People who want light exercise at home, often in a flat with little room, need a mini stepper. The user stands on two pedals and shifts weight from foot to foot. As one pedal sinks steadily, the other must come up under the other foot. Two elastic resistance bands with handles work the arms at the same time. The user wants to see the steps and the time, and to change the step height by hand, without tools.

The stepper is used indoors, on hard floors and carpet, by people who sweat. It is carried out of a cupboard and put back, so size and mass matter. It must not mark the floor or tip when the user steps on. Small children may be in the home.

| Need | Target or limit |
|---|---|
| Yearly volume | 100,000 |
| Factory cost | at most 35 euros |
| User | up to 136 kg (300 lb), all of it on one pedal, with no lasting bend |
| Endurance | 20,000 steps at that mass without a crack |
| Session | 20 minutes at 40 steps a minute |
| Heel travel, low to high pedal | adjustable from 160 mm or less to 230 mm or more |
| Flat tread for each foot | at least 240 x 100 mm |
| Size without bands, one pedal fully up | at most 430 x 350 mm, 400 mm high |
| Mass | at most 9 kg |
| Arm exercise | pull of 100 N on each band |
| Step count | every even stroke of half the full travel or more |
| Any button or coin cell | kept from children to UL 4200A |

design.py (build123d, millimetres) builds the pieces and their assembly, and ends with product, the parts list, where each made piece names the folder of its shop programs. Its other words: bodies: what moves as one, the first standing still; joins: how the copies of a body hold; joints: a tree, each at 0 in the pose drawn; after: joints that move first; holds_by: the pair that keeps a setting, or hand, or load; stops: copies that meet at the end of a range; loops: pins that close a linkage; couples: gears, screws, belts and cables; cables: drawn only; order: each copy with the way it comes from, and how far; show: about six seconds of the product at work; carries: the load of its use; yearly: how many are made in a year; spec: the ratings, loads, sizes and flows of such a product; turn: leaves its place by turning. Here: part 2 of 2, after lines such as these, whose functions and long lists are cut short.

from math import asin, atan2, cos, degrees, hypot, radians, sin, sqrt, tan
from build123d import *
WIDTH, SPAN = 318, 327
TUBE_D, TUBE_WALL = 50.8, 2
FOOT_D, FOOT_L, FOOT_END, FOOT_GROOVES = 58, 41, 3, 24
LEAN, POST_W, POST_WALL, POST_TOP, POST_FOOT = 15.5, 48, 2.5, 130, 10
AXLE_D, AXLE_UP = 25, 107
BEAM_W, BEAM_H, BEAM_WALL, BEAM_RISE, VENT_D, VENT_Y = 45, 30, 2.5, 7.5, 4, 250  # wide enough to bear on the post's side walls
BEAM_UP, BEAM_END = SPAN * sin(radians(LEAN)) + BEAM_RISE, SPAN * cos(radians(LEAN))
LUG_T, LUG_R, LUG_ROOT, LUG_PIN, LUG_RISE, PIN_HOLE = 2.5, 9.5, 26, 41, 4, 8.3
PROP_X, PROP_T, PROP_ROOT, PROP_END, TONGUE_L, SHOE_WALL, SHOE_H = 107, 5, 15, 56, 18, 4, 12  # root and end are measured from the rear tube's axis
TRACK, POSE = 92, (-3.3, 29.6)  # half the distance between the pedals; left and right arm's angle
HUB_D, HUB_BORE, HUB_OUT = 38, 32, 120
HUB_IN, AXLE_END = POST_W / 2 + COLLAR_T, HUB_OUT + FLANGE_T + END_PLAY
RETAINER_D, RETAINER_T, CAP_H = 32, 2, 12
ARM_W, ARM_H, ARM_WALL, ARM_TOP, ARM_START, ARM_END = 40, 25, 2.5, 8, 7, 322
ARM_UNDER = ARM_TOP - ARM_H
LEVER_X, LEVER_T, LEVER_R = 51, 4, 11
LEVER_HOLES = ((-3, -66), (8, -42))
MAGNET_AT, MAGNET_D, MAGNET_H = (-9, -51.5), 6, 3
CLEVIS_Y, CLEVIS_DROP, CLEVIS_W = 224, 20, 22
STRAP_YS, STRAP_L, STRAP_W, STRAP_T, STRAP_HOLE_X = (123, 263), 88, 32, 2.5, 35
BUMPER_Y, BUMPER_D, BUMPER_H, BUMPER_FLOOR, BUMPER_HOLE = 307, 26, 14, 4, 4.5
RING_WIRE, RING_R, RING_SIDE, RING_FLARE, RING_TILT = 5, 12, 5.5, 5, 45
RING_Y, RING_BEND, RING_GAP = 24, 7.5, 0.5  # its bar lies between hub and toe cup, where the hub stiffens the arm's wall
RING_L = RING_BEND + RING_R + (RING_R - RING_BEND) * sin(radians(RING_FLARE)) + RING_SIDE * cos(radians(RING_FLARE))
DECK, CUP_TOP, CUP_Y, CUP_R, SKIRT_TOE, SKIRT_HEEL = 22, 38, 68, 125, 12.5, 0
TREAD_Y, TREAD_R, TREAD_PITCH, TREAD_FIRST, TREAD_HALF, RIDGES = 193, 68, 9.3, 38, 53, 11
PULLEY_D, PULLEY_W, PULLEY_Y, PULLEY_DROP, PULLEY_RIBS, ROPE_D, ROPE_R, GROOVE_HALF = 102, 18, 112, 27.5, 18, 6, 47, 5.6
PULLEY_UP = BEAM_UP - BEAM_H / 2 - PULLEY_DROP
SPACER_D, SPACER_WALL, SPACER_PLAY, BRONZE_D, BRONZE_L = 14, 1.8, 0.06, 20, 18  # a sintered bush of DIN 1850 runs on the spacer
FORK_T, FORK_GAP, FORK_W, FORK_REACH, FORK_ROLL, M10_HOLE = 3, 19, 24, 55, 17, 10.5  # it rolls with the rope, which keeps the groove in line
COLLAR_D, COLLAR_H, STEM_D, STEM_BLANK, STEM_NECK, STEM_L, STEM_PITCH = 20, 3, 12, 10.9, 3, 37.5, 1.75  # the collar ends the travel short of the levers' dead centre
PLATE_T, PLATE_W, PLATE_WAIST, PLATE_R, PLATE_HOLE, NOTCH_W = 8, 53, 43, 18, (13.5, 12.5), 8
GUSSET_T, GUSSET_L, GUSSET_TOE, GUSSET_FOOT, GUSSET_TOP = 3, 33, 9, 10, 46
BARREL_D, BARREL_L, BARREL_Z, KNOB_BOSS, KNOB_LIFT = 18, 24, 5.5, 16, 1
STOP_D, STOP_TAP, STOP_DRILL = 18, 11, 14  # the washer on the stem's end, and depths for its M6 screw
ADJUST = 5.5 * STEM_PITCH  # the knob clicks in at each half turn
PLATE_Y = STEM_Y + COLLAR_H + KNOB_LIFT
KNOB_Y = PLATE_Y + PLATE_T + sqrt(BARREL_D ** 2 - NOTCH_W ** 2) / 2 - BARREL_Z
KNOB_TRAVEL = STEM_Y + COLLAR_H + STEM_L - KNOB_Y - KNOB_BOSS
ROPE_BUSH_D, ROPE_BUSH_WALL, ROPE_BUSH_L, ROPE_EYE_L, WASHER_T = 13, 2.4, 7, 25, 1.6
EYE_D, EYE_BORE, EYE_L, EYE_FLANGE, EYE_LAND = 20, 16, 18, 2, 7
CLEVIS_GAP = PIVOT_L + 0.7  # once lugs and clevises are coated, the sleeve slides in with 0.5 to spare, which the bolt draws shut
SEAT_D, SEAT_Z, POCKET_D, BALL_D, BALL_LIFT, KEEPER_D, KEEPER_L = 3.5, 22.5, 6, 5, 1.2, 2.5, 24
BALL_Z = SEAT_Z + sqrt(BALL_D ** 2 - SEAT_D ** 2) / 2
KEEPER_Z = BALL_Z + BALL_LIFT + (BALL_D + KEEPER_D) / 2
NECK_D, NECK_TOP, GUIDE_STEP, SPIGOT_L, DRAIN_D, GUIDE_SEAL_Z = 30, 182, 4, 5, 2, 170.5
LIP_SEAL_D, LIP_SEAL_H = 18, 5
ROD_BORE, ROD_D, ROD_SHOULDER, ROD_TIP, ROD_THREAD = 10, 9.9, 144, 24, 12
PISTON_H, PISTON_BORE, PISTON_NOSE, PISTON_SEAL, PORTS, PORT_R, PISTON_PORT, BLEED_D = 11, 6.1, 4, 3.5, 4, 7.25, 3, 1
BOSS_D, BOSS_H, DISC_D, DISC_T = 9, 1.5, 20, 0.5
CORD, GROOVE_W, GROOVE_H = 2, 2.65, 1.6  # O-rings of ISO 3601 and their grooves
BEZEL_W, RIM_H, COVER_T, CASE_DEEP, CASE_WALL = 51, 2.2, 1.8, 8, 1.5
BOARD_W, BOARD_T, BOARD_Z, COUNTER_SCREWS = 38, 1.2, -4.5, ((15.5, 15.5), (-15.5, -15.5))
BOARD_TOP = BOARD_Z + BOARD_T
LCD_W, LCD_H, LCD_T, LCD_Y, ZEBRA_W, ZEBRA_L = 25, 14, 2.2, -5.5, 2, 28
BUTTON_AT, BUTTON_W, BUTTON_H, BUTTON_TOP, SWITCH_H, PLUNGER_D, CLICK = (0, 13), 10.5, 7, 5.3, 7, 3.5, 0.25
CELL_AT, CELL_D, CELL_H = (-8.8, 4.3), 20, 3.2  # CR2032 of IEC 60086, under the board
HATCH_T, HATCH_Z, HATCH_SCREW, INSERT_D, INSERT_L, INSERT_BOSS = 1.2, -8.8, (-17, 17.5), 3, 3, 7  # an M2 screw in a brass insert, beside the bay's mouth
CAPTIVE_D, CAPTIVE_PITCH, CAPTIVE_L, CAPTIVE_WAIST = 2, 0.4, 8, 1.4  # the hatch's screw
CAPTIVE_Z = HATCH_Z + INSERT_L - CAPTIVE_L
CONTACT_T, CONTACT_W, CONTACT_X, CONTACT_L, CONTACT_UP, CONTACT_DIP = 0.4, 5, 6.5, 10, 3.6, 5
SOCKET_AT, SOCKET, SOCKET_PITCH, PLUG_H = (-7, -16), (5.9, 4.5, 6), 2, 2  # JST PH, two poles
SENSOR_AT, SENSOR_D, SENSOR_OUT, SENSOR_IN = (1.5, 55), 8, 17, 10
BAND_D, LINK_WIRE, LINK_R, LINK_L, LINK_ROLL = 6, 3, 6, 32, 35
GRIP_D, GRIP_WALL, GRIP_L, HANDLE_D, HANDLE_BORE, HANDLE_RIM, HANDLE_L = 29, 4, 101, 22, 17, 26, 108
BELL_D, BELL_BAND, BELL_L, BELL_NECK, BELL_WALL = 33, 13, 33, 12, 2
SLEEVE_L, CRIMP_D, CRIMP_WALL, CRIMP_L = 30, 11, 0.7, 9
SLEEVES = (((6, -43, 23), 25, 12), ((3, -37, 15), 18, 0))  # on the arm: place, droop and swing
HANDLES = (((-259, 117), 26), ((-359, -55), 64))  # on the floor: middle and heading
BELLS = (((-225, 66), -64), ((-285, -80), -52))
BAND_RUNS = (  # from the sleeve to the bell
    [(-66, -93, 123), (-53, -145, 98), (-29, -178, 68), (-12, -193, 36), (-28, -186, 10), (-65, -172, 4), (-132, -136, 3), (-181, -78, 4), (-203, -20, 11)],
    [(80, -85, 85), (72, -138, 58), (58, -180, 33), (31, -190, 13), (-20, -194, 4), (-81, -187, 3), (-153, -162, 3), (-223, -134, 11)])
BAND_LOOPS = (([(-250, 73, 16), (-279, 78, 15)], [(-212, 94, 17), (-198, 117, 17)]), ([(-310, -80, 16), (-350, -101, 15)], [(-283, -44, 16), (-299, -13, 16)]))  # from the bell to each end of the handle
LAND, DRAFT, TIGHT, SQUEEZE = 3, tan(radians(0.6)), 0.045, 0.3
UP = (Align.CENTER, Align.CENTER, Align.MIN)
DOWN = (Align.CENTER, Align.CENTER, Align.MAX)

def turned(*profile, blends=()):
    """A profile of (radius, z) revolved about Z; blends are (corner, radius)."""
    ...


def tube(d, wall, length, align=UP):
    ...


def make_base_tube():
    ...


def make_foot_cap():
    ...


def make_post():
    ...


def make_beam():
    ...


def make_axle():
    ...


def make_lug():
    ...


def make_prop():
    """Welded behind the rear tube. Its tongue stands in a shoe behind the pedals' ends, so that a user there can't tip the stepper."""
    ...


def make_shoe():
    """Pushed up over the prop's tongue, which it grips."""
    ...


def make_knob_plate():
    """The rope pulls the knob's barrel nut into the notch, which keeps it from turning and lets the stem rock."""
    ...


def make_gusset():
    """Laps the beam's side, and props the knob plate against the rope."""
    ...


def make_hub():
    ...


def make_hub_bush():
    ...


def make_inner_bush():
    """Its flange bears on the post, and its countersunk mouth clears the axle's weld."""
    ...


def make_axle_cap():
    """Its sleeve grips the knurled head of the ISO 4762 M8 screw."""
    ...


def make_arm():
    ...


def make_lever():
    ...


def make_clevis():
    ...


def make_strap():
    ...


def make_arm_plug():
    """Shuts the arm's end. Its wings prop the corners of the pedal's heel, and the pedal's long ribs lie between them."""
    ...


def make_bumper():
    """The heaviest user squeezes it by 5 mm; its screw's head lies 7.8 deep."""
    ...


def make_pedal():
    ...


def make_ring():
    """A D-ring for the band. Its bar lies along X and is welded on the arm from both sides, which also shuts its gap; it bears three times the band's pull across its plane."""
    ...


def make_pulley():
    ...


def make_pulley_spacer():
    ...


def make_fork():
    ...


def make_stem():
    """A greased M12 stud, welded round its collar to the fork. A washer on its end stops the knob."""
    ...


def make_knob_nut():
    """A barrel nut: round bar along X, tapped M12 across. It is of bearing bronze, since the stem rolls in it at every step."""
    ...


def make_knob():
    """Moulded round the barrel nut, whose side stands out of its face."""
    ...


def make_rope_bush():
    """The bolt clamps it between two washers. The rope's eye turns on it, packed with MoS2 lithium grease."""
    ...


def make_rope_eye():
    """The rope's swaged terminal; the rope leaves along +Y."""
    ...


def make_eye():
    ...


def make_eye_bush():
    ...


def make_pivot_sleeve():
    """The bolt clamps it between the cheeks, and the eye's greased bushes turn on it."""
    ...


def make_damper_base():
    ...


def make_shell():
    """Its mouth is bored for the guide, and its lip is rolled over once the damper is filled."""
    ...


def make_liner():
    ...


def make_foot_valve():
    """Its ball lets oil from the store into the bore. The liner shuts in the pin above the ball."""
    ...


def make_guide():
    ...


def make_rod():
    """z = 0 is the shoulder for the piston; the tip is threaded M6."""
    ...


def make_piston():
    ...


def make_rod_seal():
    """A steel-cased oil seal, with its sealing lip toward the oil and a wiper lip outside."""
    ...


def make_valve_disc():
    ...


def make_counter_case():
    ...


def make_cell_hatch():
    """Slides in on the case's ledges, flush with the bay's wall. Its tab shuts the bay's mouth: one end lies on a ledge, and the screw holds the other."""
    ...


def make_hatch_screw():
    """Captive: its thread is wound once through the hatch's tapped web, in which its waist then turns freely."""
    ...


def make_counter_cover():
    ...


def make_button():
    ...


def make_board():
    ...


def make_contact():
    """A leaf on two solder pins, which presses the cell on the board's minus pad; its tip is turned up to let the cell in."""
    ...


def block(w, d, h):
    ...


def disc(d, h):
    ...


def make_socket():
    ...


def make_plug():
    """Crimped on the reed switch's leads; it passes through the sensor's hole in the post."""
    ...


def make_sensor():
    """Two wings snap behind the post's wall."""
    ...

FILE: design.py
# ---- Bands

def make_link():
    with BuildPart() as link:
        with BuildSketch(mode=Mode.PRIVATE) as loop:
            SlotOverall(LINK_L, 2 * LINK_R)
        with BuildSketch(Plane.YZ), Locations((LINK_R, 0)):
            Circle(LINK_WIRE / 2)
        sweep(path=loop.wire())
        with BuildSketch(Plane.YZ), Locations((LINK_R, 0)):
            RegularPolygon(3.5, 6, rotation=30)
        extrude(amount=6, both=True)
    return link.part

def make_sleeve():
    r, band = CRIMP_D / 2, BAND_D / 2
    return turned((r - 0.1, 0), (r + 1.2, 0), (r + 1.5, CRIMP_L - 2), (band + 1.7, CRIMP_L + 7), (band + 1.2, SLEEVE_L), (band, SLEEVE_L), (band + 0.2, CRIMP_L + 6), (r - 0.2, CRIMP_L), blends=[(2, 6), (3, 6)])


def make_crimp():
    # it is squeezed flat on the doubled band; drawn as cut
    return tube(CRIMP_D, CRIMP_WALL, CRIMP_L)


def make_handle():
    """Its axis is Z."""
    end, r, bore = HANDLE_L / 2, HANDLE_D / 2, HANDLE_BORE / 2
    half = [(r, GRIP_L / 2), (HANDLE_RIM / 2, GRIP_L / 2 + 0.2), (HANDLE_RIM / 2, end - 0.3), (bore + 1, end)]
    return turned((bore, 0), *[(x, -z) for x, z in half[::-1]], *half, blends=[(1, 1.5), (2, 1.5), (7, 1.5), (8, 1.5)])


def make_grip():
    return tube(GRIP_D, GRIP_WALL, GRIP_L, Align.CENTER)


def make_bell():
    r, neck, bore, t = BELL_D / 2, BELL_NECK / 2, BAND_D / 2 + 0.7, BELL_WALL
    with BuildPart() as bell:
        with BuildSketch(Plane.XZ):
            with BuildLine():
                Polyline((r - t - 0.8, BELL_BAND), (r - t - 0.4, LAND), (r - t - 0.4, 0), (r, 0), (r - 0.3, BELL_BAND), (r - 1, BELL_BAND))
                RadiusArc((r - 1, BELL_BAND), (neck + 0.5, BELL_L - 4), -21)
                Polyline((neck + 0.5, BELL_L - 4), (neck + 0.3, BELL_L - 0.6), (neck - 0.3, BELL_L), (bore, BELL_L), (bore + 0.2, BELL_L - 5))
                RadiusArc((bore + 0.2, BELL_L - 5), (r - t - 0.8, BELL_BAND), 21)
            make_face()
        revolve(axis=Axis.Z)
    return bell.part


def make_bell_plug():
    r = BELL_D / 2 - BELL_WALL - 0.4 + SQUEEZE
    with BuildPart() as plug:
        add(turned((0, -1.5), (r - 1, -1.5), (r, 0), (r, LAND), (r - 0.7, 5), (r - 2.1, 5), (r - 2.3, 0.5), (0, 0.5)))
        with GridLocations(13, 0, 2, 1):
            Hole(BAND_D / 2 + 1)
    return plug.part


# ---- Standard parts

def screw(d, length, head_d, head_h, key=0, domed=0, point=0):
    with BuildPart() as body:
        tip = [(0.1 * d, -length), (d / 2, point - length)] if point else [(d / 2 - 0.6, -length), (d / 2, 0.6 - length)]
        add(turned((0, -length), *tip, (d / 2, 0), (head_d / 2, 0), (head_d / 2, head_h), (0, head_h), blends=[(5, domed or 0.6)]))
        with BuildSketch(Plane.XY.offset(head_h)):
            if key:
                RegularPolygon(key / 2, 6, major_radius=False)
            else:
                Rectangle(d, d / 5)
                Rectangle(d / 5, d)
        extrude(amount=-0.55 * head_h, mode=Mode.SUBTRACT)
    return body.part


def hexagon(flats, h):
    with BuildPart() as body:
        with BuildSketch():
            RegularPolygon(flats / 2, 6, major_radius=False)
        extrude(amount=h)
        add(turned((0, 0), (flats / 2, 0), (0.6 * flats, 0.08 * flats), (0.6 * flats, h - 0.08 * flats), (flats / 2, h), (0, h)), mode=Mode.INTERSECT)
    return body.part


def bolt(d, length, flats, h):
    with BuildPart() as body:
        add(hexagon(flats, h))
        add(turned((0, -length), (d / 2 - 0.6, -length), (d / 2, 0.6 - length), (d / 2, 0), (0, 0)))
    return body.part


def nut(d, flats, h, collar=0):
    with BuildPart() as body:
        add(hexagon(flats, h))
        if collar:
            with Locations((0, 0, h)):
                Cone(0.47 * flats, 0.4 * flats, collar, align=UP)
        Hole(d / 2)
    return body.part


def ball(d):
    with BuildPart() as body:
        Sphere(d / 2)
    return body.part


def o_ring(bore):
    with BuildPart() as body:
        Torus((bore + CORD) / 2, CORD / 2)
    return body.part


# ---- Places

def at(place, *point):
    return tuple((place * Pos(*point)).position)


def way(place, *direction):
    return tuple(Vector(at(place, *direction)) - place.position)


def rise(start, end):
    """The angle about X of the line from start to end."""
    return degrees(atan2(end[2] - start[2], end[1] - start[1]))


def outward(side):
    """Turns Z to the left (-1) or the right (1)."""
    return Rot(0, 90 * side, 0)


SIDES = (-1, 1)
FLAT_YZ = Plane.YZ.location
FRONT, REAR = Pos(0, 0, FOOT_D / 2), Pos(0, SPAN, FOOT_D / 2)
POST = FRONT * Rot(-LEAN, 0, 0)
AXLE = Pos(at(POST, 0, 0, AXLE_UP))
COUNTER = POST * Pos(0, 0, POST_TOP)
SENSOR = POST * Pos(POST_W / 2, *SENSOR_AT) * outward(1)
PULLEY = POST * Pos(0, PULLEY_Y, PULLEY_UP)
STEM = PULLEY * Rot(-90, 0, 0)
KNOB = STEM * Pos(0, 0, KNOB_Y - PULLEY_Y)
STOP = KNOB * Pos(0, 0, KNOB_BOSS + KNOB_TRAVEL)
PLUG = COUNTER * Pos(*SOCKET_AT, BOARD_Z - SOCKET[2]) * Rot(180, 0, 0)
SWINGS = [AXLE * Rot(angle, 0, 0) for angle in POSE]
ARMS = [swing * Pos(side * TRACK, 0, 0) for side, swing in zip(SIDES, SWINGS)]
LOW_PINS = [FRONT * Rot(LUG_RISE, 0, 0) * Pos(side * TRACK, LUG_PIN, 0) for side in SIDES]
HIGH_PINS = [arm * Pos(0, CLEVIS_Y, ARM_UNDER - CLEVIS_DROP) for arm in ARMS]
DAMPERS = [Pos(at(low)) * Rot(rise(at(low), at(high)) - 90, 0, 0) for low, high in zip(LOW_PINS, HIGH_PINS)]
LENGTHS = [(high.position - low.position).length for low, high in zip(LOW_PINS, HIGH_PINS)]
RODS = [damper * Pos(0, 0, length - ROD_SHOULDER) for damper, length in zip(DAMPERS, LENGTHS)]
ROD_EYES = [rod * Pos(0, 0, ROD_SHOULDER) for rod in RODS]
ROPE_BOLTS = [swing * Pos(side * LEVER_X, *LEVER_HOLES[0]) for side, swing in zip(SIDES, SWINGS)]
ROPE_EYES = [Pos(at(place, -side * (WASHER_T + ROPE_BUSH_L / 2), 0, 0)) * Rot(rise(at(place), at(PULLEY)), 0, 0) for side, place in zip(SIDES, ROPE_BOLTS)]
RINGS = [arm * Pos(0, RING_Y, ARM_TOP + RING_WIRE / 2) * Rot(180 - RING_TILT, 0, 0) for arm in ARMS]
LINKS = [Pos(at(ring, 0, RING_L, 0)) * Rot(angle, 0, 0) * Pos(0, (RING_WIRE + LINK_WIRE - LINK_L) / 2 + 0.8, 0) * Rot(0, -90 + LINK_ROLL, 0) * Rot(0, 0, 90) for ring, angle in zip(RINGS, POSE)]
CUFFS = [arm * Pos(place) * Rot(0, 0, swing) * Rot(90 + droop, 0, 0) for arm, (place, droop, swing) in zip(ARMS, SLEEVES)]
GRIPS = [Pos(*place, GRIP_D / 2) * Rot(0, 0, heading) * outward(1) for place, heading in HANDLES]
CUPS = [Pos(*place, BELL_D / 2) * Rot(0, 0, heading) * outward(1) * Rot(0, 0, 90) for place, heading in BELLS]

if __name__ == "__main__":
    base_tube, foot_cap, lug, hub, hub_bush, axle_cap = make_base_tube(), make_foot_cap(), make_lug(), make_hub(), make_hub_bush(), make_axle_cap()
    arm, lever, clevis, strap, arm_plug, bumper, pedal = make_arm(), make_lever(), make_clevis(), make_strap(), make_arm_plug(), make_bumper(), make_pedal()
    ring, rope_bush, rope_eye, eye, eye_bush = make_ring(), make_rope_bush(), make_rope_eye(), make_eye(), make_eye_bush()
    base, shell, liner, guide, rod, piston, valve_disc = make_damper_base(), make_shell(), make_liner(), make_guide(), make_rod(), make_piston(), make_valve_disc()
    foot_valve, valve_ball, valve_pin = make_foot_valve(), ball(BALL_D), disc(KEEPER_D, KEEPER_L)
    gusset, inner_bush, pivot_sleeve, prop, shoe = make_gusset(), make_inner_bush(), make_pivot_sleeve(), make_prop(), make_shoe()
    link, sleeve, crimp, handle, grip, bell, bell_plug = make_link(), make_sleeve(), make_crimp(), make_handle(), make_grip(), make_bell(), make_bell_plug()
    axle_screw, pivot_bolt, rope_bolt = screw(8, 16, 13, 8, key=6), screw(8, 40, 14, 4.4, key=5, domed=3.7), bolt(8, 25, 13, 5.3)
    pedal_screw, arm_screw, counter_screw = screw(3.5, 9.5, 6.6, 2.9, domed=1.3, point=2.8), screw(4, 12, 7.6, 2.2, key=2.5, domed=1.8), screw(2.2, 9.5, 4.2, 1.8, domed=0.8, point=1.8)
    lock_nut, piston_nut, arm_nut = nut(8, 13, 6.8, 2.4), nut(6, 10, 5.2, 1.8), nut(4, 7, 3.6, 1.4)
    retainer, rope_washer, piston_washer = tube(RETAINER_D, (RETAINER_D - 8.4) / 2, RETAINER_T), tube(16, 3.8, WASHER_T), tube(12, 2.8, WASHER_T)

    guide_seal, rod_seal, piston_seal, zebra = o_ring(32), make_rod_seal(), o_ring(21.5), block(ZEBRA_L, ZEBRA_W, RIM_H - LCD_T - BOARD_TOP + 0.5)
    pins, cheek = list(zip(SIDES * 2, LOW_PINS + HIGH_PINS)), CLEVIS_GAP / 2 + LUG_T
    assembly = Compound(children=[
        *[place * outward(1) * base_tube for place in (FRONT, REAR)],  # Base tube
        *[place * outward(side) * Pos(0, 0, WIDTH / 2 - FOOT_L) * foot_cap for place in (FRONT, REAR) for side in SIDES],  # Foot cap
        POST * make_post(),  # Post-1
        POST * Pos(0, 0, BEAM_UP) * make_beam(),  # Beam-1
        AXLE * outward(1) * make_axle(),  # Axle-1
        *[place * Pos(x, 0, 0) * FLAT_YZ * lug for place in LOW_PINS for x in (-cheek, CLEVIS_GAP / 2)],  # Lug
        *[REAR * Pos(x, 0, 0) * FLAT_YZ * prop for x in (-PROP_X - PROP_T, PROP_X)],  # Prop
        *[Pos(side * (PROP_X + PROP_T / 2), SPAN + PROP_END - TONGUE_L / 2, 0) * shoe for side in SIDES],  # Shoe

        POST * Pos(0, PLATE_Y + PLATE_T, PULLEY_UP) * Rot(90, 0, 0) * make_knob_plate(),  # Knob plate-1
        *[POST * Pos(x, PLATE_Y, PULLEY_UP) * FLAT_YZ * gusset for x in (-BEAM_W / 2 - GUSSET_T, BEAM_W / 2)],  # Gusset
        *[AXLE * outward(side) * Pos(0, 0, HUB_IN) * hub for side in SIDES],  # Hub
        *[AXLE * outward(side) * Pos(0, 0, HUB_IN) * inner_bush for side in SIDES],  # Inner bush
        *[AXLE * outward(side) * Pos(0, 0, HUB_OUT) * Rot(180, 0, 0) * hub_bush for side in SIDES],  # Hub bush
        *[AXLE * outward(side) * Pos(0, 0, AXLE_END) * retainer for side in SIDES],  # Retainer
        *[AXLE * outward(side) * Pos(0, 0, AXLE_END + RETAINER_T) * axle_screw for side in SIDES],  # Axle screw
        *[AXLE * outward(side) * Pos(0, 0, AXLE_END) * axle_cap for side in SIDES],  # Axle cap
        *[place * arm for place in ARMS],  # Arm
        *[place * Pos(x, 0, 0) * FLAT_YZ * lever for place, x in zip(SWINGS, (-LEVER_X - LEVER_T, LEVER_X))],  # Lever
        *[place * clevis for place in HIGH_PINS],  # Clevis
        *[place * Pos(0, y, ARM_TOP) * strap for place in ARMS for y in STRAP_YS],  # Strap
        *[place * Pos(0, ARM_END, ARM_TOP - ARM_H / 2) * Rot(90, 180, 0) * arm_plug for place in ARMS],  # Arm plug
        *[place * Pos(0, BUMPER_Y, ARM_UNDER) * Rot(180, 0, 0) * bumper for place in ARMS],  # Bumper
        *[place * Pos(0, BUMPER_Y, ARM_UNDER - BUMPER_FLOOR) * Rot(180, 0, 0) * arm_screw for place in ARMS],  # Arm screw
        *[place * Pos(0, BUMPER_Y, ARM_UNDER + ARM_WALL) * arm_nut for place in ARMS],  # Arm nut
        *[place * pedal for place in ARMS],  # Pedal
        *[place * Pos(x * STRAP_HOLE_X, y, ARM_TOP) * Rot(180, 0, 0) * pedal_screw for place in ARMS for y in STRAP_YS for x in SIDES],  # Pedal screw
        *[place * ring for place in RINGS],  # Ring
        PULLEY * Rot(180, 0, 0) * make_pulley(),  # Pulley-1
        PULLEY * tube(BRONZE_D, (BRONZE_D - SPACER_D) / 2, BRONZE_L, Align.CENTER),  # Pulley bush-1
        PULLEY * make_pulley_spacer(),  # Pulley spacer-1
        STEM * Rot(0, 0, 90) * make_fork(),  # Fork-1
        STEM * Pos(0, 0, FORK_REACH + FORK_T) * make_stem(),  # Stem-1
        PULLEY * Pos(0, 0, FORK_GAP / 2 + FORK_T) * bolt(10, 40, 16, 6.4),  # Pulley bolt-1
        PULLEY * Rot(180, 0, 0) * Pos(0, 0, FORK_GAP / 2 + FORK_T) * nut(10, 16, 8.4, 3),  # Pulley nut-1
        KNOB * make_knob(),  # Knob-1
        KNOB * Pos(0, 0, BARREL_Z) * make_knob_nut(),  # Knob nut-1
        STOP * tube(STOP_D, (STOP_D - 6.4) / 2, WASHER_T),  # Stop washer-1
        STOP * Pos(0, 0, WASHER_T) * screw(6, 10, 10.5, 3.3, key=4, domed=2.8),  # Stop screw-1
        *[place * rope_eye for place in ROPE_EYES],  # Rope eye
        *[place * outward(1) * rope_bush for place in ROPE_EYES],  # Rope bush
        *[place * outward(side) * Pos(0, 0, LEVER_T) * rope_bolt for side, place in zip(SIDES, ROPE_BOLTS)],  # Rope bolt
        *[place * outward(-side) * Pos(0, 0, z) * rope_washer for side, place in zip(SIDES, ROPE_BOLTS) for z in (0, WASHER_T + ROPE_BUSH_L)],  # Rope washer
        *[place * outward(-side) * Pos(0, 0, ROPE_BUSH_L + 2 * WASHER_T) * lock_nut for side, place in zip(SIDES, ROPE_BOLTS)],  # Rope nut
        *[place * outward(1) * eye for place in DAMPERS + ROD_EYES],  # Eye
        *[place * outward(side) * Pos(0, 0, -EYE_L / 2) * eye_bush for place in DAMPERS + ROD_EYES for side in SIDES],  # Eye bush
        *[place * outward(1) * pivot_sleeve for side, place in pins],  # Pivot sleeve
        *[place * outward(side) * Pos(0, 0, cheek) * pivot_bolt for side, place in pins],  # Pivot bolt
        *[place * outward(-side) * Pos(0, 0, cheek) * lock_nut for side, place in pins],  # Pivot nut
        *[place * base for place in DAMPERS],  # Damper base
        *[place * shell for place in DAMPERS],  # Shell
        *[place * foot_valve for place in DAMPERS],  # Foot valve
        *[place * Pos(0, 0, BALL_Z) * valve_ball for place in DAMPERS],  # Valve ball
        *[place * Pos(-KEEPER_L / 2, 0, KEEPER_Z) * outward(1) * valve_pin for place in DAMPERS],  # Valve pin
        *[place * liner for place in DAMPERS],  # Liner
        *[place * guide for place in DAMPERS],  # Guide
        *[place * Pos(0, 0, GUIDE_SEAL_Z) * guide_seal for place in DAMPERS],  # Guide seal
        *[place * Pos(0, 0, NECK_TOP - LIP_SEAL_H) * rod_seal for place in DAMPERS],  # Rod seal
        *[place * rod for place in RODS],  # Rod
        *[place * piston for place in RODS],  # Piston
        *[place * Pos(0, 0, -PISTON_SEAL) * piston_seal for place in RODS],  # Piston seal
        *[place * Pos(0, 0, -PISTON_H - DISC_T) * valve_disc for place in RODS],  # Valve disc
        *[place * Rot(180, 0, 0) * Pos(0, 0, PISTON_H + BOSS_H) * piston_washer for place in RODS],  # Piston washer
        *[place * Rot(180, 0, 0) * Pos(0, 0, PISTON_H + BOSS_H + WASHER_T) * piston_nut for place in RODS],  # Piston nut
        COUNTER * make_counter_case(),  # Counter case-1
        COUNTER * make_counter_cover(),  # Counter cover-1
        COUNTER * Pos(0, 0, BOARD_Z) * make_board(),  # Board-1
        COUNTER * Pos(0, LCD_Y, RIM_H - LCD_T) * block(LCD_W, LCD_H, LCD_T),  # Display-1
        *[COUNTER * Pos(0, LCD_Y + side * (LCD_H - ZEBRA_W) / 2, BOARD_TOP) * zebra for side in SIDES],  # Display strip
        COUNTER * Pos(*CELL_AT, BOARD_Z - CELL_H) * disc(CELL_D, CELL_H),  # Cell-1
        COUNTER * Pos(CONTACT_X, CELL_AT[1], BOARD_Z) * Rot(0, 0, -90) * Rot(180, 0, 0) * make_contact(),  # Contact-1
        COUNTER * make_cell_hatch(),  # Cell hatch-1
        COUNTER * Pos(*HATCH_SCREW, HATCH_Z) * Rot(180, 0, 0) * tube(INSERT_D, (INSERT_D - 2) / 2, INSERT_L, DOWN),  # Hatch insert-1
        COUNTER * Pos(*HATCH_SCREW, CAPTIVE_Z) * Rot(180, 0, 0) * make_hatch_screw(),  # Hatch screw-1
        COUNTER * Pos(*SOCKET_AT, BOARD_Z) * Rot(180, 0, 0) * make_socket(),  # Socket-1
        PLUG * make_plug(),  # Plug-1
        COUNTER * Pos(*BUTTON_AT, BOARD_TOP) * block(6, 6, 3.5),  # Switch-1
        COUNTER * Pos(*BUTTON_AT, BOARD_TOP + 3.5) * disc(PLUNGER_D, SWITCH_H - 3.5),  # Switch plunger-1
        COUNTER * Pos(*BUTTON_AT) * make_button(),  # Button-1
        *[COUNTER * Pos(*place, -CASE_DEEP) * Rot(180, 0, 0) * counter_screw for place in COUNTER_SCREWS],  # Counter screw
        SENSOR * make_sensor(),  # Sensor-1
        SWINGS[1] * Pos(LEVER_X, *MAGNET_AT) * outward(-1) * disc(MAGNET_D, MAGNET_H),  # Magnet-1
        *[place * link for place in LINKS],  # Link
        *[place * sleeve for place in CUFFS],  # Sleeve
        *[place * crimp for place in CUFFS + [cup * Pos(0, 0, BELL_BAND + 3) for cup in CUPS]],  # Crimp
        *[place * handle for place in GRIPS],  # Handle
        *[place * grip for place in GRIPS],  # Grip
        *[place * bell for place in CUPS],  # Bell
        *[place * bell_plug for place in CUPS],  # Bell plug
    ])


# ---- The product

def made(name, material, finish, **more):
    return {name: {"folder": name.lower().replace(" ", "_"), "material": material, "finish": finish, **more}}


def bought(name, kind, **more):
    return {name: {"bought": kind, **more}}


def put(copies, start=None, travel=60, **more):
    return {"put": copies.split(", "), **({"from": start, "travel": travel} if start else {}), **more}


def damper_length(angle):
    return (Vector(at(AXLE * Rot(angle, 0, 0), TRACK, CLEVIS_Y, ARM_UNDER - CLEVIS_DROP)) - LOW_PINS[1].position).length


def band(k):
    """The cord: from its crimp round the link, through the sleeve and the bell, through the handle and back to the bell's crimp."""
    name, link, cuff, cup, grip = ("left", "right")[k], LINKS[k], CUFFS[k], CUPS[k], GRIPS[k]
    eye, lean = (LINK_WIRE + BAND_D - LINK_L) / 2, (HANDLE_BORE - BAND_D) / 2
    on_arm = [at(cuff, -1.7, 0, CRIMP_L - 1), at(cuff, -1.9, 0, -3), at(link, eye - 7, 0, 5.5), at(link, eye, 0, 0), at(link, eye - 7, 0, -5.5), at(cuff, 1.9, 0, -3), at(cuff, 0, 0, CRIMP_L + 6), at(cuff, 0, 0, SLEEVE_L + 3)]
    loop = [[at(cup, side * 1.7, 0, BELL_BAND + 5), at(cup, side * 6.5, 0, 0), at(cup, side * 7, 0, -5), *free, at(grip, 0, -12, side * (HANDLE_L / 2 + 4)), at(grip, 0, -lean, side * (HANDLE_L / 2 - 4)), at(grip, 0, -lean, side * HANDLE_L / 4)]
            for side, free in zip(SIDES, BAND_LOOPS[k])]
    points = [Vector(p) for p in on_arm + BAND_RUNS[k] + [at(cup, 0, 0, BELL_L + 6), at(cup, 0, 0, BELL_L - 5)] + loop[0] + loop[1][::-1]]
    steps = [(b - a).normalized() / (b - a).length for a, b in zip(points, points[1:])]
    owners = [f"{name} arm"] * len(on_arm) + ["frame"] * (len(BAND_RUNS[k]) + len(loop[0])) + [f"{name} handle"] * 4 + ["frame"] * (len(loop[1]) - 2)
    return {"d": BAND_D, "finish": "black fabric", "through": [[owner, p, (a + b).normalized()] for owner, p, a, b in zip(owners, points, steps[:1] + steps, steps + steps[-1:])]}

def side_of(k):
    """The bodies, joins, joints and assembly of the left (0) or right (1) side."""
    name, n, side, arm, damper = ("left", "right")[k], k + 1, SIDES[k], ARMS[k], DAMPERS[k]
    a, b, top = 2 * k + 1, 2 * k + 2, k + 3
    out, inward, up, down, along, back = (side, 0, 0), (-side, 0, 0), way(arm, 0, 0, 1), way(arm, 0, 0, -1), way(damper, 0, 0, 1), way(damper, 0, 0, -1)
    screws = ", ".join(f"Pedal screw-{4 * k + j}" for j in (1, 2, 3, 4))
    angles = [LOWEST, sum(POSE) - LOWEST]
    tilt = [rise(at(LOW_PINS[k]), at(AXLE * Rot(angle, 0, 0), 0, CLEVIS_Y, ARM_UNDER - CLEVIS_DROP)) - rise(at(LOW_PINS[k]), at(HIGH_PINS[k])) for angle in angles]
    each = lambda *pieces: [f"{piece}-{n}" for piece in pieces]
    return {
        "bodies": {
            f"{name} arm": each("Hub", "Hub bush", "Inner bush", "Arm", "Lever", "Clevis", "Arm plug", "Bumper", "Arm screw", "Arm nut", "Pedal", "Ring", "Rope bush", "Rope bolt", "Rope nut", "Link", "Sleeve", "Crimp")
            + [f"{piece}-{j}" for piece in ("Strap", "Rope washer") for j in (a, b)] + screws.split(", ") + [f"Pivot {piece}-{top}" for piece in ("sleeve", "bolt", "nut")] + ["Magnet-1"] * k,
            f"{name} damper": each("Eye", "Damper base", "Shell", "Foot valve", "Valve pin", "Liner", "Guide", "Guide seal", "Rod seal") + [f"Eye bush-{a}", f"Eye bush-{b}"],
            f"{name} rod": each("Rod", "Piston", "Piston seal", "Piston washer", "Piston nut") + [f"Eye-{top}", f"Eye bush-{a + 4}", f"Eye bush-{b + 4}"],
            f"{name} valve": each("Valve disc"), f"{name} ball": each("Valve ball"),
            f"{name} rope eye": each("Rope eye"),
            f"{name} handle": each("Handle", "Grip")},
        "joins": [  # MIG welds on frame and arms; the damper's eyes are projection welded
            *[[*each("Hub", piece), "weld"] for piece in ("Arm", "Lever")], *[[*each("Arm", piece), "weld"] for piece in ("Clevis", "Ring")],
            *[join for j in (a, b) for join in ([f"Strap-{j}", f"Arm-{n}", "weld"], [f"Lug-{j}", "Base tube-1", "weld"], [f"Foot cap-{j}", f"Base tube-{n}", "press"],
                                                [f"Eye bush-{j}", f"Eye-{n}", "press"], [f"Eye bush-{j + 4}", f"Eye-{top}", "press"])],
            [f"Gusset-{n}", "Beam-1", "weld"], [f"Gusset-{n}", "Knob plate-1", "weld"],
            [f"Prop-{n}", "Base tube-2", "weld"], [*each("Shoe", "Prop"), "press"],
            [*each("Eye", "Damper base"), "weld"], [*each("Shell", "Damper base"), "weld"], [f"Eye-{top}", f"Rod-{n}", "weld"], [*each("Shell", "Guide"), "crimp"],
            *[[*each(*pair), "press"] for pair in (("Hub bush", "Hub"), ("Inner bush", "Hub"), ("Arm plug", "Arm"), ("Axle cap", "Axle screw"), ("Grip", "Handle"), ("Bell plug", "Bell"), ("Sleeve", "Crimp"),
                                                  ("Foot valve", "Liner"), ("Guide", "Liner"), ("Rod seal", "Guide"))],
            [*each("Axle screw"), "Axle-1", "glue"],  # thread-locker
            [*each("Link", "Ring"), "linked"]],
        "joints": [
            {"name": f"{name} pedal", "type": "hinge", "on": "frame", "moves": f"{name} arm", "at": at(arm), "axis": X, "range": [angle - POSE[k] for angle in angles], "holds_by": "hand"},
            {"name": f"{name} damper", "type": "hinge", "on": "frame", "moves": f"{name} damper", "at": at(damper), "axis": X, "range": [tilt[0] - 1, tilt[1] + 1]},
            {"name": f"{name} stroke", "type": "slide", "on": f"{name} damper", "moves": f"{name} rod", "at": at(damper), "axis": along, "range": [damper_length(angle) - LENGTHS[k] + spare for angle, spare in zip(angles, (-1, 1))]},
            {"name": f"{name} valve", "type": "slide", "on": f"{name} rod", "moves": f"{name} valve", "at": at(RODS[k]), "axis": back, "range": [0, BOSS_H - DISC_T], "holds_by": "load"},
            {"name": f"{name} ball", "type": "slide", "on": f"{name} damper", "moves": f"{name} ball", "at": at(damper, 0, 0, BALL_Z), "axis": along, "range": [0, BALL_LIFT], "holds_by": "load"},
            {"name": f"{name} rope eye", "type": "hinge", "on": f"{name} arm", "moves": f"{name} rope eye", "at": at(ROPE_EYES[k]), "axis": X},
            {"name": f"{name} handle", "type": "hinge", "on": "frame", "moves": f"{name} handle", "at": at(GRIPS[k]), "axis": way(GRIPS[k], 0, 0, 1), "slack": True}],
        "stops": [{"joint": f"{name} pedal", "at": LOWEST - POSE[k], "between": [f"Bumper-{n}", "Base tube-2"]},
                  {"joint": f"{name} valve", "at": 0, "between": each("Valve disc", "Piston")},
                  {"joint": f"{name} valve", "at": BOSS_H - DISC_T, "between": each("Valve disc", "Piston washer")},
                  {"joint": f"{name} ball", "at": 0, "between": each("Valve ball", "Foot valve")},
                  {"joint": f"{name} ball", "at": BALL_LIFT, "between": each("Valve ball", "Valve pin")}],
        "loops": [{"between": [f"{name} rod", f"{name} arm"], "at": at(HIGH_PINS[k]), "axis": X}],
        "couples": [{"follows": f"{name} rope eye", "drive": f"{name} pedal", "ratio": -1.3, "cable": True}],  # the eye keeps pointing at the pulley; a mean ratio
        "order": [
            {"group": f"{name} arm", "steps": [
                put(f"Hub-{n}"), put(f"Arm-{n}", way(arm, 0, 1, 0)), put(f"Lever-{n}", way(arm, 0, 0.5, -1)), put(f"Clevis-{n}", down), put(f"Strap-{a}, Strap-{b}", up),
                {"group": f"{name} ring", "steps": [put(f"Ring-{n}"), put(f"Link-{n}", along=f"Ring-{n}")]}, put(f"@{name} ring", up),  # the ring is welded on bare; the user opens the link and hooks it on later
                put(f"Inner bush-{n}", inward), put(f"Hub bush-{n}", out), put(f"Bumper-{n}", down), put(f"Arm nut-{n}", way(arm, 0, 1, 0)), put(f"Arm screw-{n}", down), put(f"Arm plug-{n}", way(arm, 0, 1, 0)),
                put(f"Pedal-{n}", up), put(screws, down), *[put("Magnet-1", inward, 10)] * k,
                # the rope already lies round the pulley; its end is drawn out to the side and bolted to the lever before the arm goes on the axle
                put(f"Rope bolt-{n}", out, 30), *[put(copy, inward, 30) for copy in (f"Rope washer-{a}", *each("Rope bush", "Rope eye"), f"Rope washer-{b}", f"Rope nut-{n}")]]},
            put(f"@{name} arm", out, 120), put(f"Retainer-{n}", out), put(f"Axle screw-{n}", out), put(f"Axle cap-{n}", out),
            {"group": f"{name} guide", "steps": [put(f"Guide-{n}"), put(f"Rod seal-{n}", along, 15), put(f"Guide seal-{n}", along, 20)]},
            {"group": f"{name} piston", "steps": [put(f"Piston-{n}"), put(f"Piston seal-{n}", along, 15)]},
            {"group": f"{name} rod", "steps": [put(f"Rod-{n}"), put(f"Eye-{top}", along), put(f"@{name} guide", back, 180), put(f"@{name} piston", back), *[put(copy, back) for copy in each("Valve disc", "Piston washer", "Piston nut")]]},
            # the cartridge is pressed together under oil, standing on its foot valve
            {"group": f"{name} cartridge", "steps": [put(f"Foot valve-{n}"), put(f"Valve ball-{n}", along, 15), put(f"Valve pin-{n}", X, 30), put(f"Liner-{n}", along, 15), put(f"@{name} rod", along, 180)]},
            {"group": f"{name} damper", "steps": [
                put(f"Damper base-{n}"), put(f"Eye-{n}", back), put(f"Shell-{n}", along), put(f"@{name} cartridge", along, 180),
                put(f"Eye bush-{a}, Eye bush-{a + 4}", X), put(f"Eye bush-{b}, Eye bush-{b + 4}", (-1, 0, 0)), put(f"Pivot sleeve-{n}, Pivot sleeve-{top}", X)]},
            put(f"@{name} damper", path=[(0, 14, -8), (0, 0, -260)]), put(f"Pivot bolt-{n}, Pivot bolt-{top}", out, 45), put(f"Pivot nut-{n}, Pivot nut-{top}", inward, 15),
            {"group": f"{name} sleeve", "steps": [put(f"Crimp-{n}"), put(f"Sleeve-{n}", way(CUFFS[k], 0, 0, 1))]}, put(f"@{name} sleeve", way(CUFFS[k], 0, 0, 1)),
            {"group": f"{name} handle", "steps": [put(f"Handle-{n}"), put(f"Grip-{n}", way(GRIPS[k], 0, 0, 1), 120)]}, put(f"@{name} handle", Z),
            put(f"Bell-{n}", Z), *[put(copy, way(CUPS[k], 0, 0, -1), 28) for copy in (f"Crimp-{top}", f"Bell plug-{n}")]]}


X, Z = (1, 0, 0), (0, 0, 1)
POST_UP, POST_DOWN, BEAM_BACK, BEAM_FORE = way(POST, 0, 0, 1), way(POST, 0, 0, -1), way(POST, 0, 1, 0), way(POST, 0, -1, 0)
LOWEST = rise(at(AXLE), at(REAR)) + degrees(asin((TUBE_D / 2 + BUMPER_H - ARM_UNDER) / (REAR.position - AXLE.position).length))  # the bumper lands on the rear tube
STEP = POSE[1] - POSE[0]
LEFT, RIGHT = side_of(0), side_of(1)
both = lambda key: LEFT[key] + RIGHT[key]
STEEL, STRONG, SILVER, GLOSS, BLACK, GREY = "mild steel S235", "structural steel S355", "#a9adb1 paint", "#101214 paint", "#222326 plastic", "#505256 plastic"

product = {
    "name": "Mini stepper with resistance bands",
    "yearly": 100000,
    "pieces": {
        **made("Base tube", STEEL, SILVER), **made("Post", STEEL, SILVER), **made("Beam", STRONG, SILVER), **made("Axle", STEEL, SILVER),
        **made("Lug", STEEL, SILVER), **made("Knob plate", STRONG, SILVER), **made("Gusset", STRONG, SILVER),
        **made("Foot cap", "TPE", "#3a3b3e plastic"),
        **made("Prop", STEEL, SILVER), **made("Shoe", "TPE", "#3a3b3e plastic"),
        **made("Hub", STEEL, SILVER), **made("Arm", STRONG, SILVER), **made("Lever", STRONG, SILVER), **made("Clevis", STEEL, SILVER), **made("Strap", STRONG, SILVER),
        **made("Hub bush", "PA6", BLACK), **made("Inner bush", "PA6", BLACK), **made("Axle cap", "TPE", GREY), **made("Arm plug", "TPE", BLACK), **made("Bumper", "rubber NR", "black rubber"), **made("Pedal", "PP", GREY),
        **made("Ring", STRONG, SILVER),  # coated with the arm, and not plated
        **made("Pulley", "PA6", BLACK), **made("Pulley spacer", STEEL, "steel"), **made("Fork", STEEL, "zinc steel"), **made("Knob", "PP", BLACK), **made("Rope bush", STRONG, "zinc steel"),
        **made("Stem", "cold-heading steel C10C", "zinc steel", threads=[{"male": True, "d": STEM_D, "pitch": STEM_PITCH, "from": [0, 0, COLLAR_H + STEM_NECK], "to": [0, 0, COLLAR_H + STEM_L]}]),
        **made("Knob nut", "phosphor bronze", "bronze", threads=[{"male": False, "d": STEM_D, "pitch": STEM_PITCH, "from": [0, 0, -BARREL_D / 2], "to": [0, 0, BARREL_D / 2]}]),
        **made("Pivot sleeve", STRONG, "zinc steel"), **made("Cell hatch", "ABS", BLACK),
        **made("Eye", STEEL, GLOSS), **made("Eye bush", "PA6", BLACK), **made("Damper base", "cold-heading steel C10C", GLOSS), **made("Shell", STEEL, GLOSS, set=True),
        **made("Liner", STEEL, "steel"), **made("Guide", "aluminium 6061-T6", "black anodised"), **made("Rod", "steel C45", "chrome"),
        **made("Piston", "free-cutting steel 11SMnPb30", "steel"), **made("Valve disc", "spring steel", "steel"), **made("Foot valve", "aluminium 6061-T6", "aluminium"),
        **made("Counter case", "ABS", BLACK), **made("Counter cover", "ABS", "#3a3b3e plastic"), **made("Button", "TPE", "#d0282c plastic"),
        **made("Board", "FR4", "green plastic"), **made("Contact", "phosphor bronze", "nickel", flexible=True),
        **made("Sleeve", "TPE", "#303134 plastic"), **made("Crimp", "aluminium 3003-H14", "aluminium"), **made("Handle", "PP", BLACK), **made("Grip", "foam", "#2b2928 foam"),
        **made("Bell", "PP", "#303134 plastic"), **made("Bell plug", "TPE", BLACK),
        **bought("Axle screw", "ISO4762 M8x16", finish="blackened steel"), **bought("Retainer", "penny washer 8.4 x 32 x 2", material="steel", finish="zinc steel"),
        **bought("Arm screw", "ISO7380 M4x12", finish="zinc steel"), **bought("Arm nut", "ISO10511 M4"), **bought("Pedal screw", "TAPPING 3.5x9.5"), **bought("Counter screw", "TAPPING 2.2x9.5"),
        **bought("Pulley bolt", "ISO4017 M10x40"), **bought("Pulley nut", "ISO7040 M10"), **bought("Hatch insert", "INSERT M2x3"),
        **bought("Hatch screw", "captive pan head screw M2 x 8 with a waisted shank, cross recess", material="steel", finish="zinc steel",
                 threads=[{"male": True, "d": CAPTIVE_D, "pitch": CAPTIVE_PITCH, "from": [0, 0, INSERT_L - CAPTIVE_L], "to": [0, 0, -CAPTIVE_L]}]),
        **bought("Pulley bush", "oil-filled sintered bronze bush 14 x 20 x 18", material="bronze", finish="bronze"),
        **bought("Stop washer", "ISO 7093 washer 6.4 x 18 x 1.6", material="steel", finish="zinc steel"), **bought("Stop screw", "ISO7380 M6x10", finish="zinc steel"),
        **bought("Rope bolt", "ISO4017 M8x25"), **bought("Rope washer", "ISO7089 M8"), **bought("Rope nut", "ISO7040 M8"),
        **bought("Rope eye", "swaged eye terminal for 5 mm wire rope", material="steel", finish="zinc steel"),
        **bought("Pivot bolt", "ISO7380 M8x40", finish="zinc steel"), **bought("Pivot nut", "ISO7040 M8"), **bought("Piston washer", "ISO7089 M6"), **bought("Piston nut", "ISO7040 M6"),
        **bought("Valve ball", "BALL 5"), **bought("Valve pin", "ISO2338 2.5x24"),
        **bought("Guide seal", "ORING 32x2", material="rubber NBR"), **bought("Piston seal", "ORING 21.5x2", material="rubber NBR"),
        **bought("Rod seal", "damper lip seal with wiper 10 x 18 x 5", material="rubber NBR", finish="black rubber"),
        **bought("Display", "four-digit LCD glass 25 x 14, 3 V", material="glass", finish="#9aa39a plastic", grams=2),
        **bought("Display strip", "elastomeric zebra connector 28 x 2", material="silicone", finish="grey rubber"),
        **bought("Cell", "CR2032 coin cell 3 V", material="steel", finish="nickel", grams=3),
        **bought("Switch", "tactile switch 6 x 6 x 7, 12 V 50 mA", material="PA6", finish=BLACK), **bought("Switch plunger", "tactile switch 6 x 6 x 7, 12 V 50 mA", material="PA6", finish=BLACK),
        **bought("Sensor", "reed switch in an 8 mm snap-in barrel, with leads, 0.5 A, closes at 3 mT and opens at 2", material="ABS", finish=BLACK), **bought("Magnet", "MAGNET 6x3"),
        **bought("Socket", "JST PH header, 2 poles, 2 A", material="PA6", finish="white plastic"), **bought("Plug", "JST PH plug, 2 poles, 2 A", material="PA6", finish="white plastic"),
        **bought("Link", "quick link 3 mm with a wide gate, opens 6 mm", material="steel", finish="blackened steel")},
    "bodies": {
        "frame": ["Base tube-1"], **LEFT["bodies"], **RIGHT["bodies"],
        "fork": ["Fork-1", "Stem-1", "Stop washer-1", "Stop screw-1", "Pulley spacer-1", "Pulley bolt-1", "Pulley nut-1"], "pulley": ["Pulley-1", "Pulley bush-1"], "knob": ["Knob-1", "Knob nut-1"], "button": ["Button-1", "Switch plunger-1"]},
    "joins": [
        *[[*pair, "weld"] for pair in (("Post-1", "Base tube-1"), ("Axle-1", "Post-1"), ("Beam-1", "Post-1"), ("Beam-1", "Base tube-2"), ("Knob plate-1", "Beam-1"), ("Stem-1", "Fork-1"))],
        ["Knob-1", "Knob nut-1", "overmould"], ["Counter case-1", "Axle-1", "snap"], ["Button-1", "Switch plunger-1", "press"],
        ["Hatch insert-1", "Counter case-1", "press"],  # heat-set
        ["Pulley bush-1", "Pulley-1", "press"], ["Plug-1", "Socket-1", "press"], ["Socket-1", "Board-1", "solder"],
        ["Stop screw-1", "Stem-1", "glue"],  # thread-locker
        ["Contact-1", "Board-1", "solder"], ["Switch-1", "Board-1", "solder"], ["Magnet-1", "Lever-2", "glue"], ["Sensor-1", "Post-1", "snap"], *both("joins")],
    "joints": [
        *both("joints"),
        {"name": "height", "type": "turn-slide", "on": "frame", "moves": "fork", "at": at(KNOB), "axis": BEAM_BACK, "range": {"slide": [-ADJUST, KNOB_LIFT], "turn": [-FORK_ROLL, FORK_ROLL]},
         "after": {"knob": ADJUST * 360 / STEM_PITCH, "left pedal": STEP / 2}, "holds_by": "load"},
        {"name": "knob", "type": "screw", "pitch": STEM_PITCH, "on": "fork", "moves": "knob", "at": at(KNOB), "axis": BEAM_BACK, "range": [0, KNOB_TRAVEL * 360 / STEM_PITCH],
         "after": {"height.slide": KNOB_LIFT}, "holds_by": ["Knob nut-1", "Knob plate-1"]},
        {"name": "pulley", "type": "hinge", "on": "fork", "moves": "pulley", "at": at(PULLEY), "axis": POST_UP},
        {"name": "button", "type": "slide", "on": "frame", "moves": "button", "at": at(COUNTER, *BUTTON_AT, 0), "axis": POST_DOWN, "range": [0, CLICK]}],
    "stops": [
        *both("stops"), {"joint": "height.slide", "at": KNOB_LIFT, "between": ["Stem-1", "Knob plate-1"]}, {"joint": "height.slide", "at": -ADJUST, "between": ["Knob nut-1", "Knob plate-1"]},
        {"joint": "knob", "at": KNOB_TRAVEL * 360 / STEM_PITCH, "between": ["Knob-1", "Stop washer-1"]}],
    "loops": both("loops"),
    "couples": [  # the levers swing on arcs, so the ratio is 1 only at mid stroke, and the upper pedal moves faster toward the ends
        {"follows": "right pedal", "drive": "left pedal", "ratio": -1, "cable": True},
        *both("couples")],
    "cables": [
        {"d": ROPE_D, "finish": "#b9b68a plastic", "through": [  # 5 mm wire rope in a clear sheath
            *[[body, at(ROPE_EYES[0], 0, y, 0), way(ROPE_EYES[0], 0, 1, 0)] for body, y in (("left arm", ROPE_BUSH_D / 2), ("left rope eye", 15), ("left rope eye", ROPE_EYE_L))],
            *[["fork", at(PULLEY * Rot(0, 0, -angle), -ROPE_R, 0, 0), way(PULLEY * Rot(0, 0, -angle), 0, 1, 0)] for angle in range(0, 181, 30)],
            *[[body, at(ROPE_EYES[1], 0, y, 0), way(ROPE_EYES[1], 0, -1, 0)] for body, y in (("right rope eye", ROPE_EYE_L), ("right rope eye", 15), ("right arm", ROPE_BUSH_D / 2))]]},
        *[{"d": 0.9, "finish": colour, "through": [  # the reed switch's two leads, with a loop of slack to lift the counter out for a new cell
            ["frame", at(SENSOR, lead, 0, -SENSOR_IN), (-1, 0, 0)], ["frame", at(POST, -12 + lead, 8, 45), POST_DOWN], ["frame", at(POST, 0, -2, 32 + lead), X], ["frame", at(POST, 12 - lead, -10, 50), POST_UP],
            ["frame", at(PLUG, -lead * SOCKET_PITCH / 2, 0, AXLE_D), POST_UP], ["frame", at(PLUG, -lead * SOCKET_PITCH / 2, 0, PLUG_H - 1), POST_UP]]}
          for lead, colour in zip(SIDES, ("red plastic", "black plastic"))],
        band(0), band(1)],
    "order": [
        put("Base tube-1"), put("Post-1", POST_UP), put("Axle-1", X, 260), put("Beam-1", BEAM_BACK), put("Base tube-2", BEAM_BACK), put("Knob plate-1", POST_DOWN), put("Gusset-1, Gusset-2", BEAM_FORE, 10),
        put("Lug-1, Lug-2, Lug-3, Lug-4", (0, 1, 0)), put("Prop-1, Prop-2", (0, 1, 0)), put("Foot cap-1, Foot cap-3", (-1, 0, 0)), put("Foot cap-2, Foot cap-4", X), put("Shoe-1, Shoe-2", (0, 0, -1)), put("Sensor-1", X),
        {"group": "pulley", "steps": [put("Pulley-1"), put("Pulley bush-1", POST_UP), put("Pulley spacer-1", POST_UP)]},  # the rope is laid in its groove before it goes into the fork
        {"group": "fork", "steps": [put("Fork-1"), put("Stem-1", BEAM_BACK), put("@pulley", BEAM_FORE, 80), put("Pulley bolt-1", POST_UP), put("Pulley nut-1", POST_DOWN)]},
        {"put": ["@fork"], "path": [Vector(BEAM_FORE) * (STEM_L - KNOB_LIFT + 0.2), Vector(POST_DOWN) * 30, Vector(BEAM_BACK) * 10, Vector(POST_DOWN) * 50]},
        {"group": "knob", "steps": [put("Knob nut-1"), put("Knob-1", BEAM_BACK)]}, put("@knob", BEAM_BACK, 40), put("Stop washer-1", BEAM_BACK, 20), put("Stop screw-1", BEAM_BACK, 20),
        *both("order"),
        {"group": "board", "steps": [put("Board-1"), put("Switch-1, Switch plunger-1", POST_UP), put("Contact-1, Socket-1", POST_DOWN), put("Button-1", POST_UP)]},
        {"group": "case", "steps": [put("Counter case-1"), put("Hatch insert-1", POST_DOWN, 10)]},
        {"group": "counter", "steps": [
            put("Counter cover-1"), put("Display-1", POST_DOWN), put("Display strip-1, Display strip-2", POST_DOWN), put("@board", POST_DOWN), put("@case", POST_DOWN),
            put("Counter screw-1, Counter screw-2", POST_DOWN), put("Cell-1", (-1, 0, 0)), put("Cell hatch-1", (-1, 0, 0)), put("Hatch screw-1", POST_DOWN), put("Plug-1", POST_DOWN)]},
        put("@counter", POST_UP)],
    "show": [{"move": {"left pedal": angle, "pulley": angle * LEVER_HOLES[0][1] / ROPE_R}, "seconds": 1.1} for angle in (STEP + 5, -5, STEP + 5, -5, STEP + 5, 0)],
    "carries": [{"on": ["Pedal-1", "Pedal-2"], "newtons": 1335}],
    "spec": {"volts": 3, "loads": [
        {"on": "Pedal-1", "newtons": 1335, "way": [0, 0, -1], "at": at(ARMS[0], 0, TREAD_Y, DECK)}, {"in": "Liner-1", "bar": 100},
        {"on": "Knob plate-1", "newtons": 5500, "way": BEAM_FORE, "at": at(POST, 0, PLATE_Y + PLATE_T, PULLEY_UP)},
        {"on": "Ring-2", "newtons": 100, "way": Z, "at": at(RINGS[1], 0, RING_L, 0)}]},
}
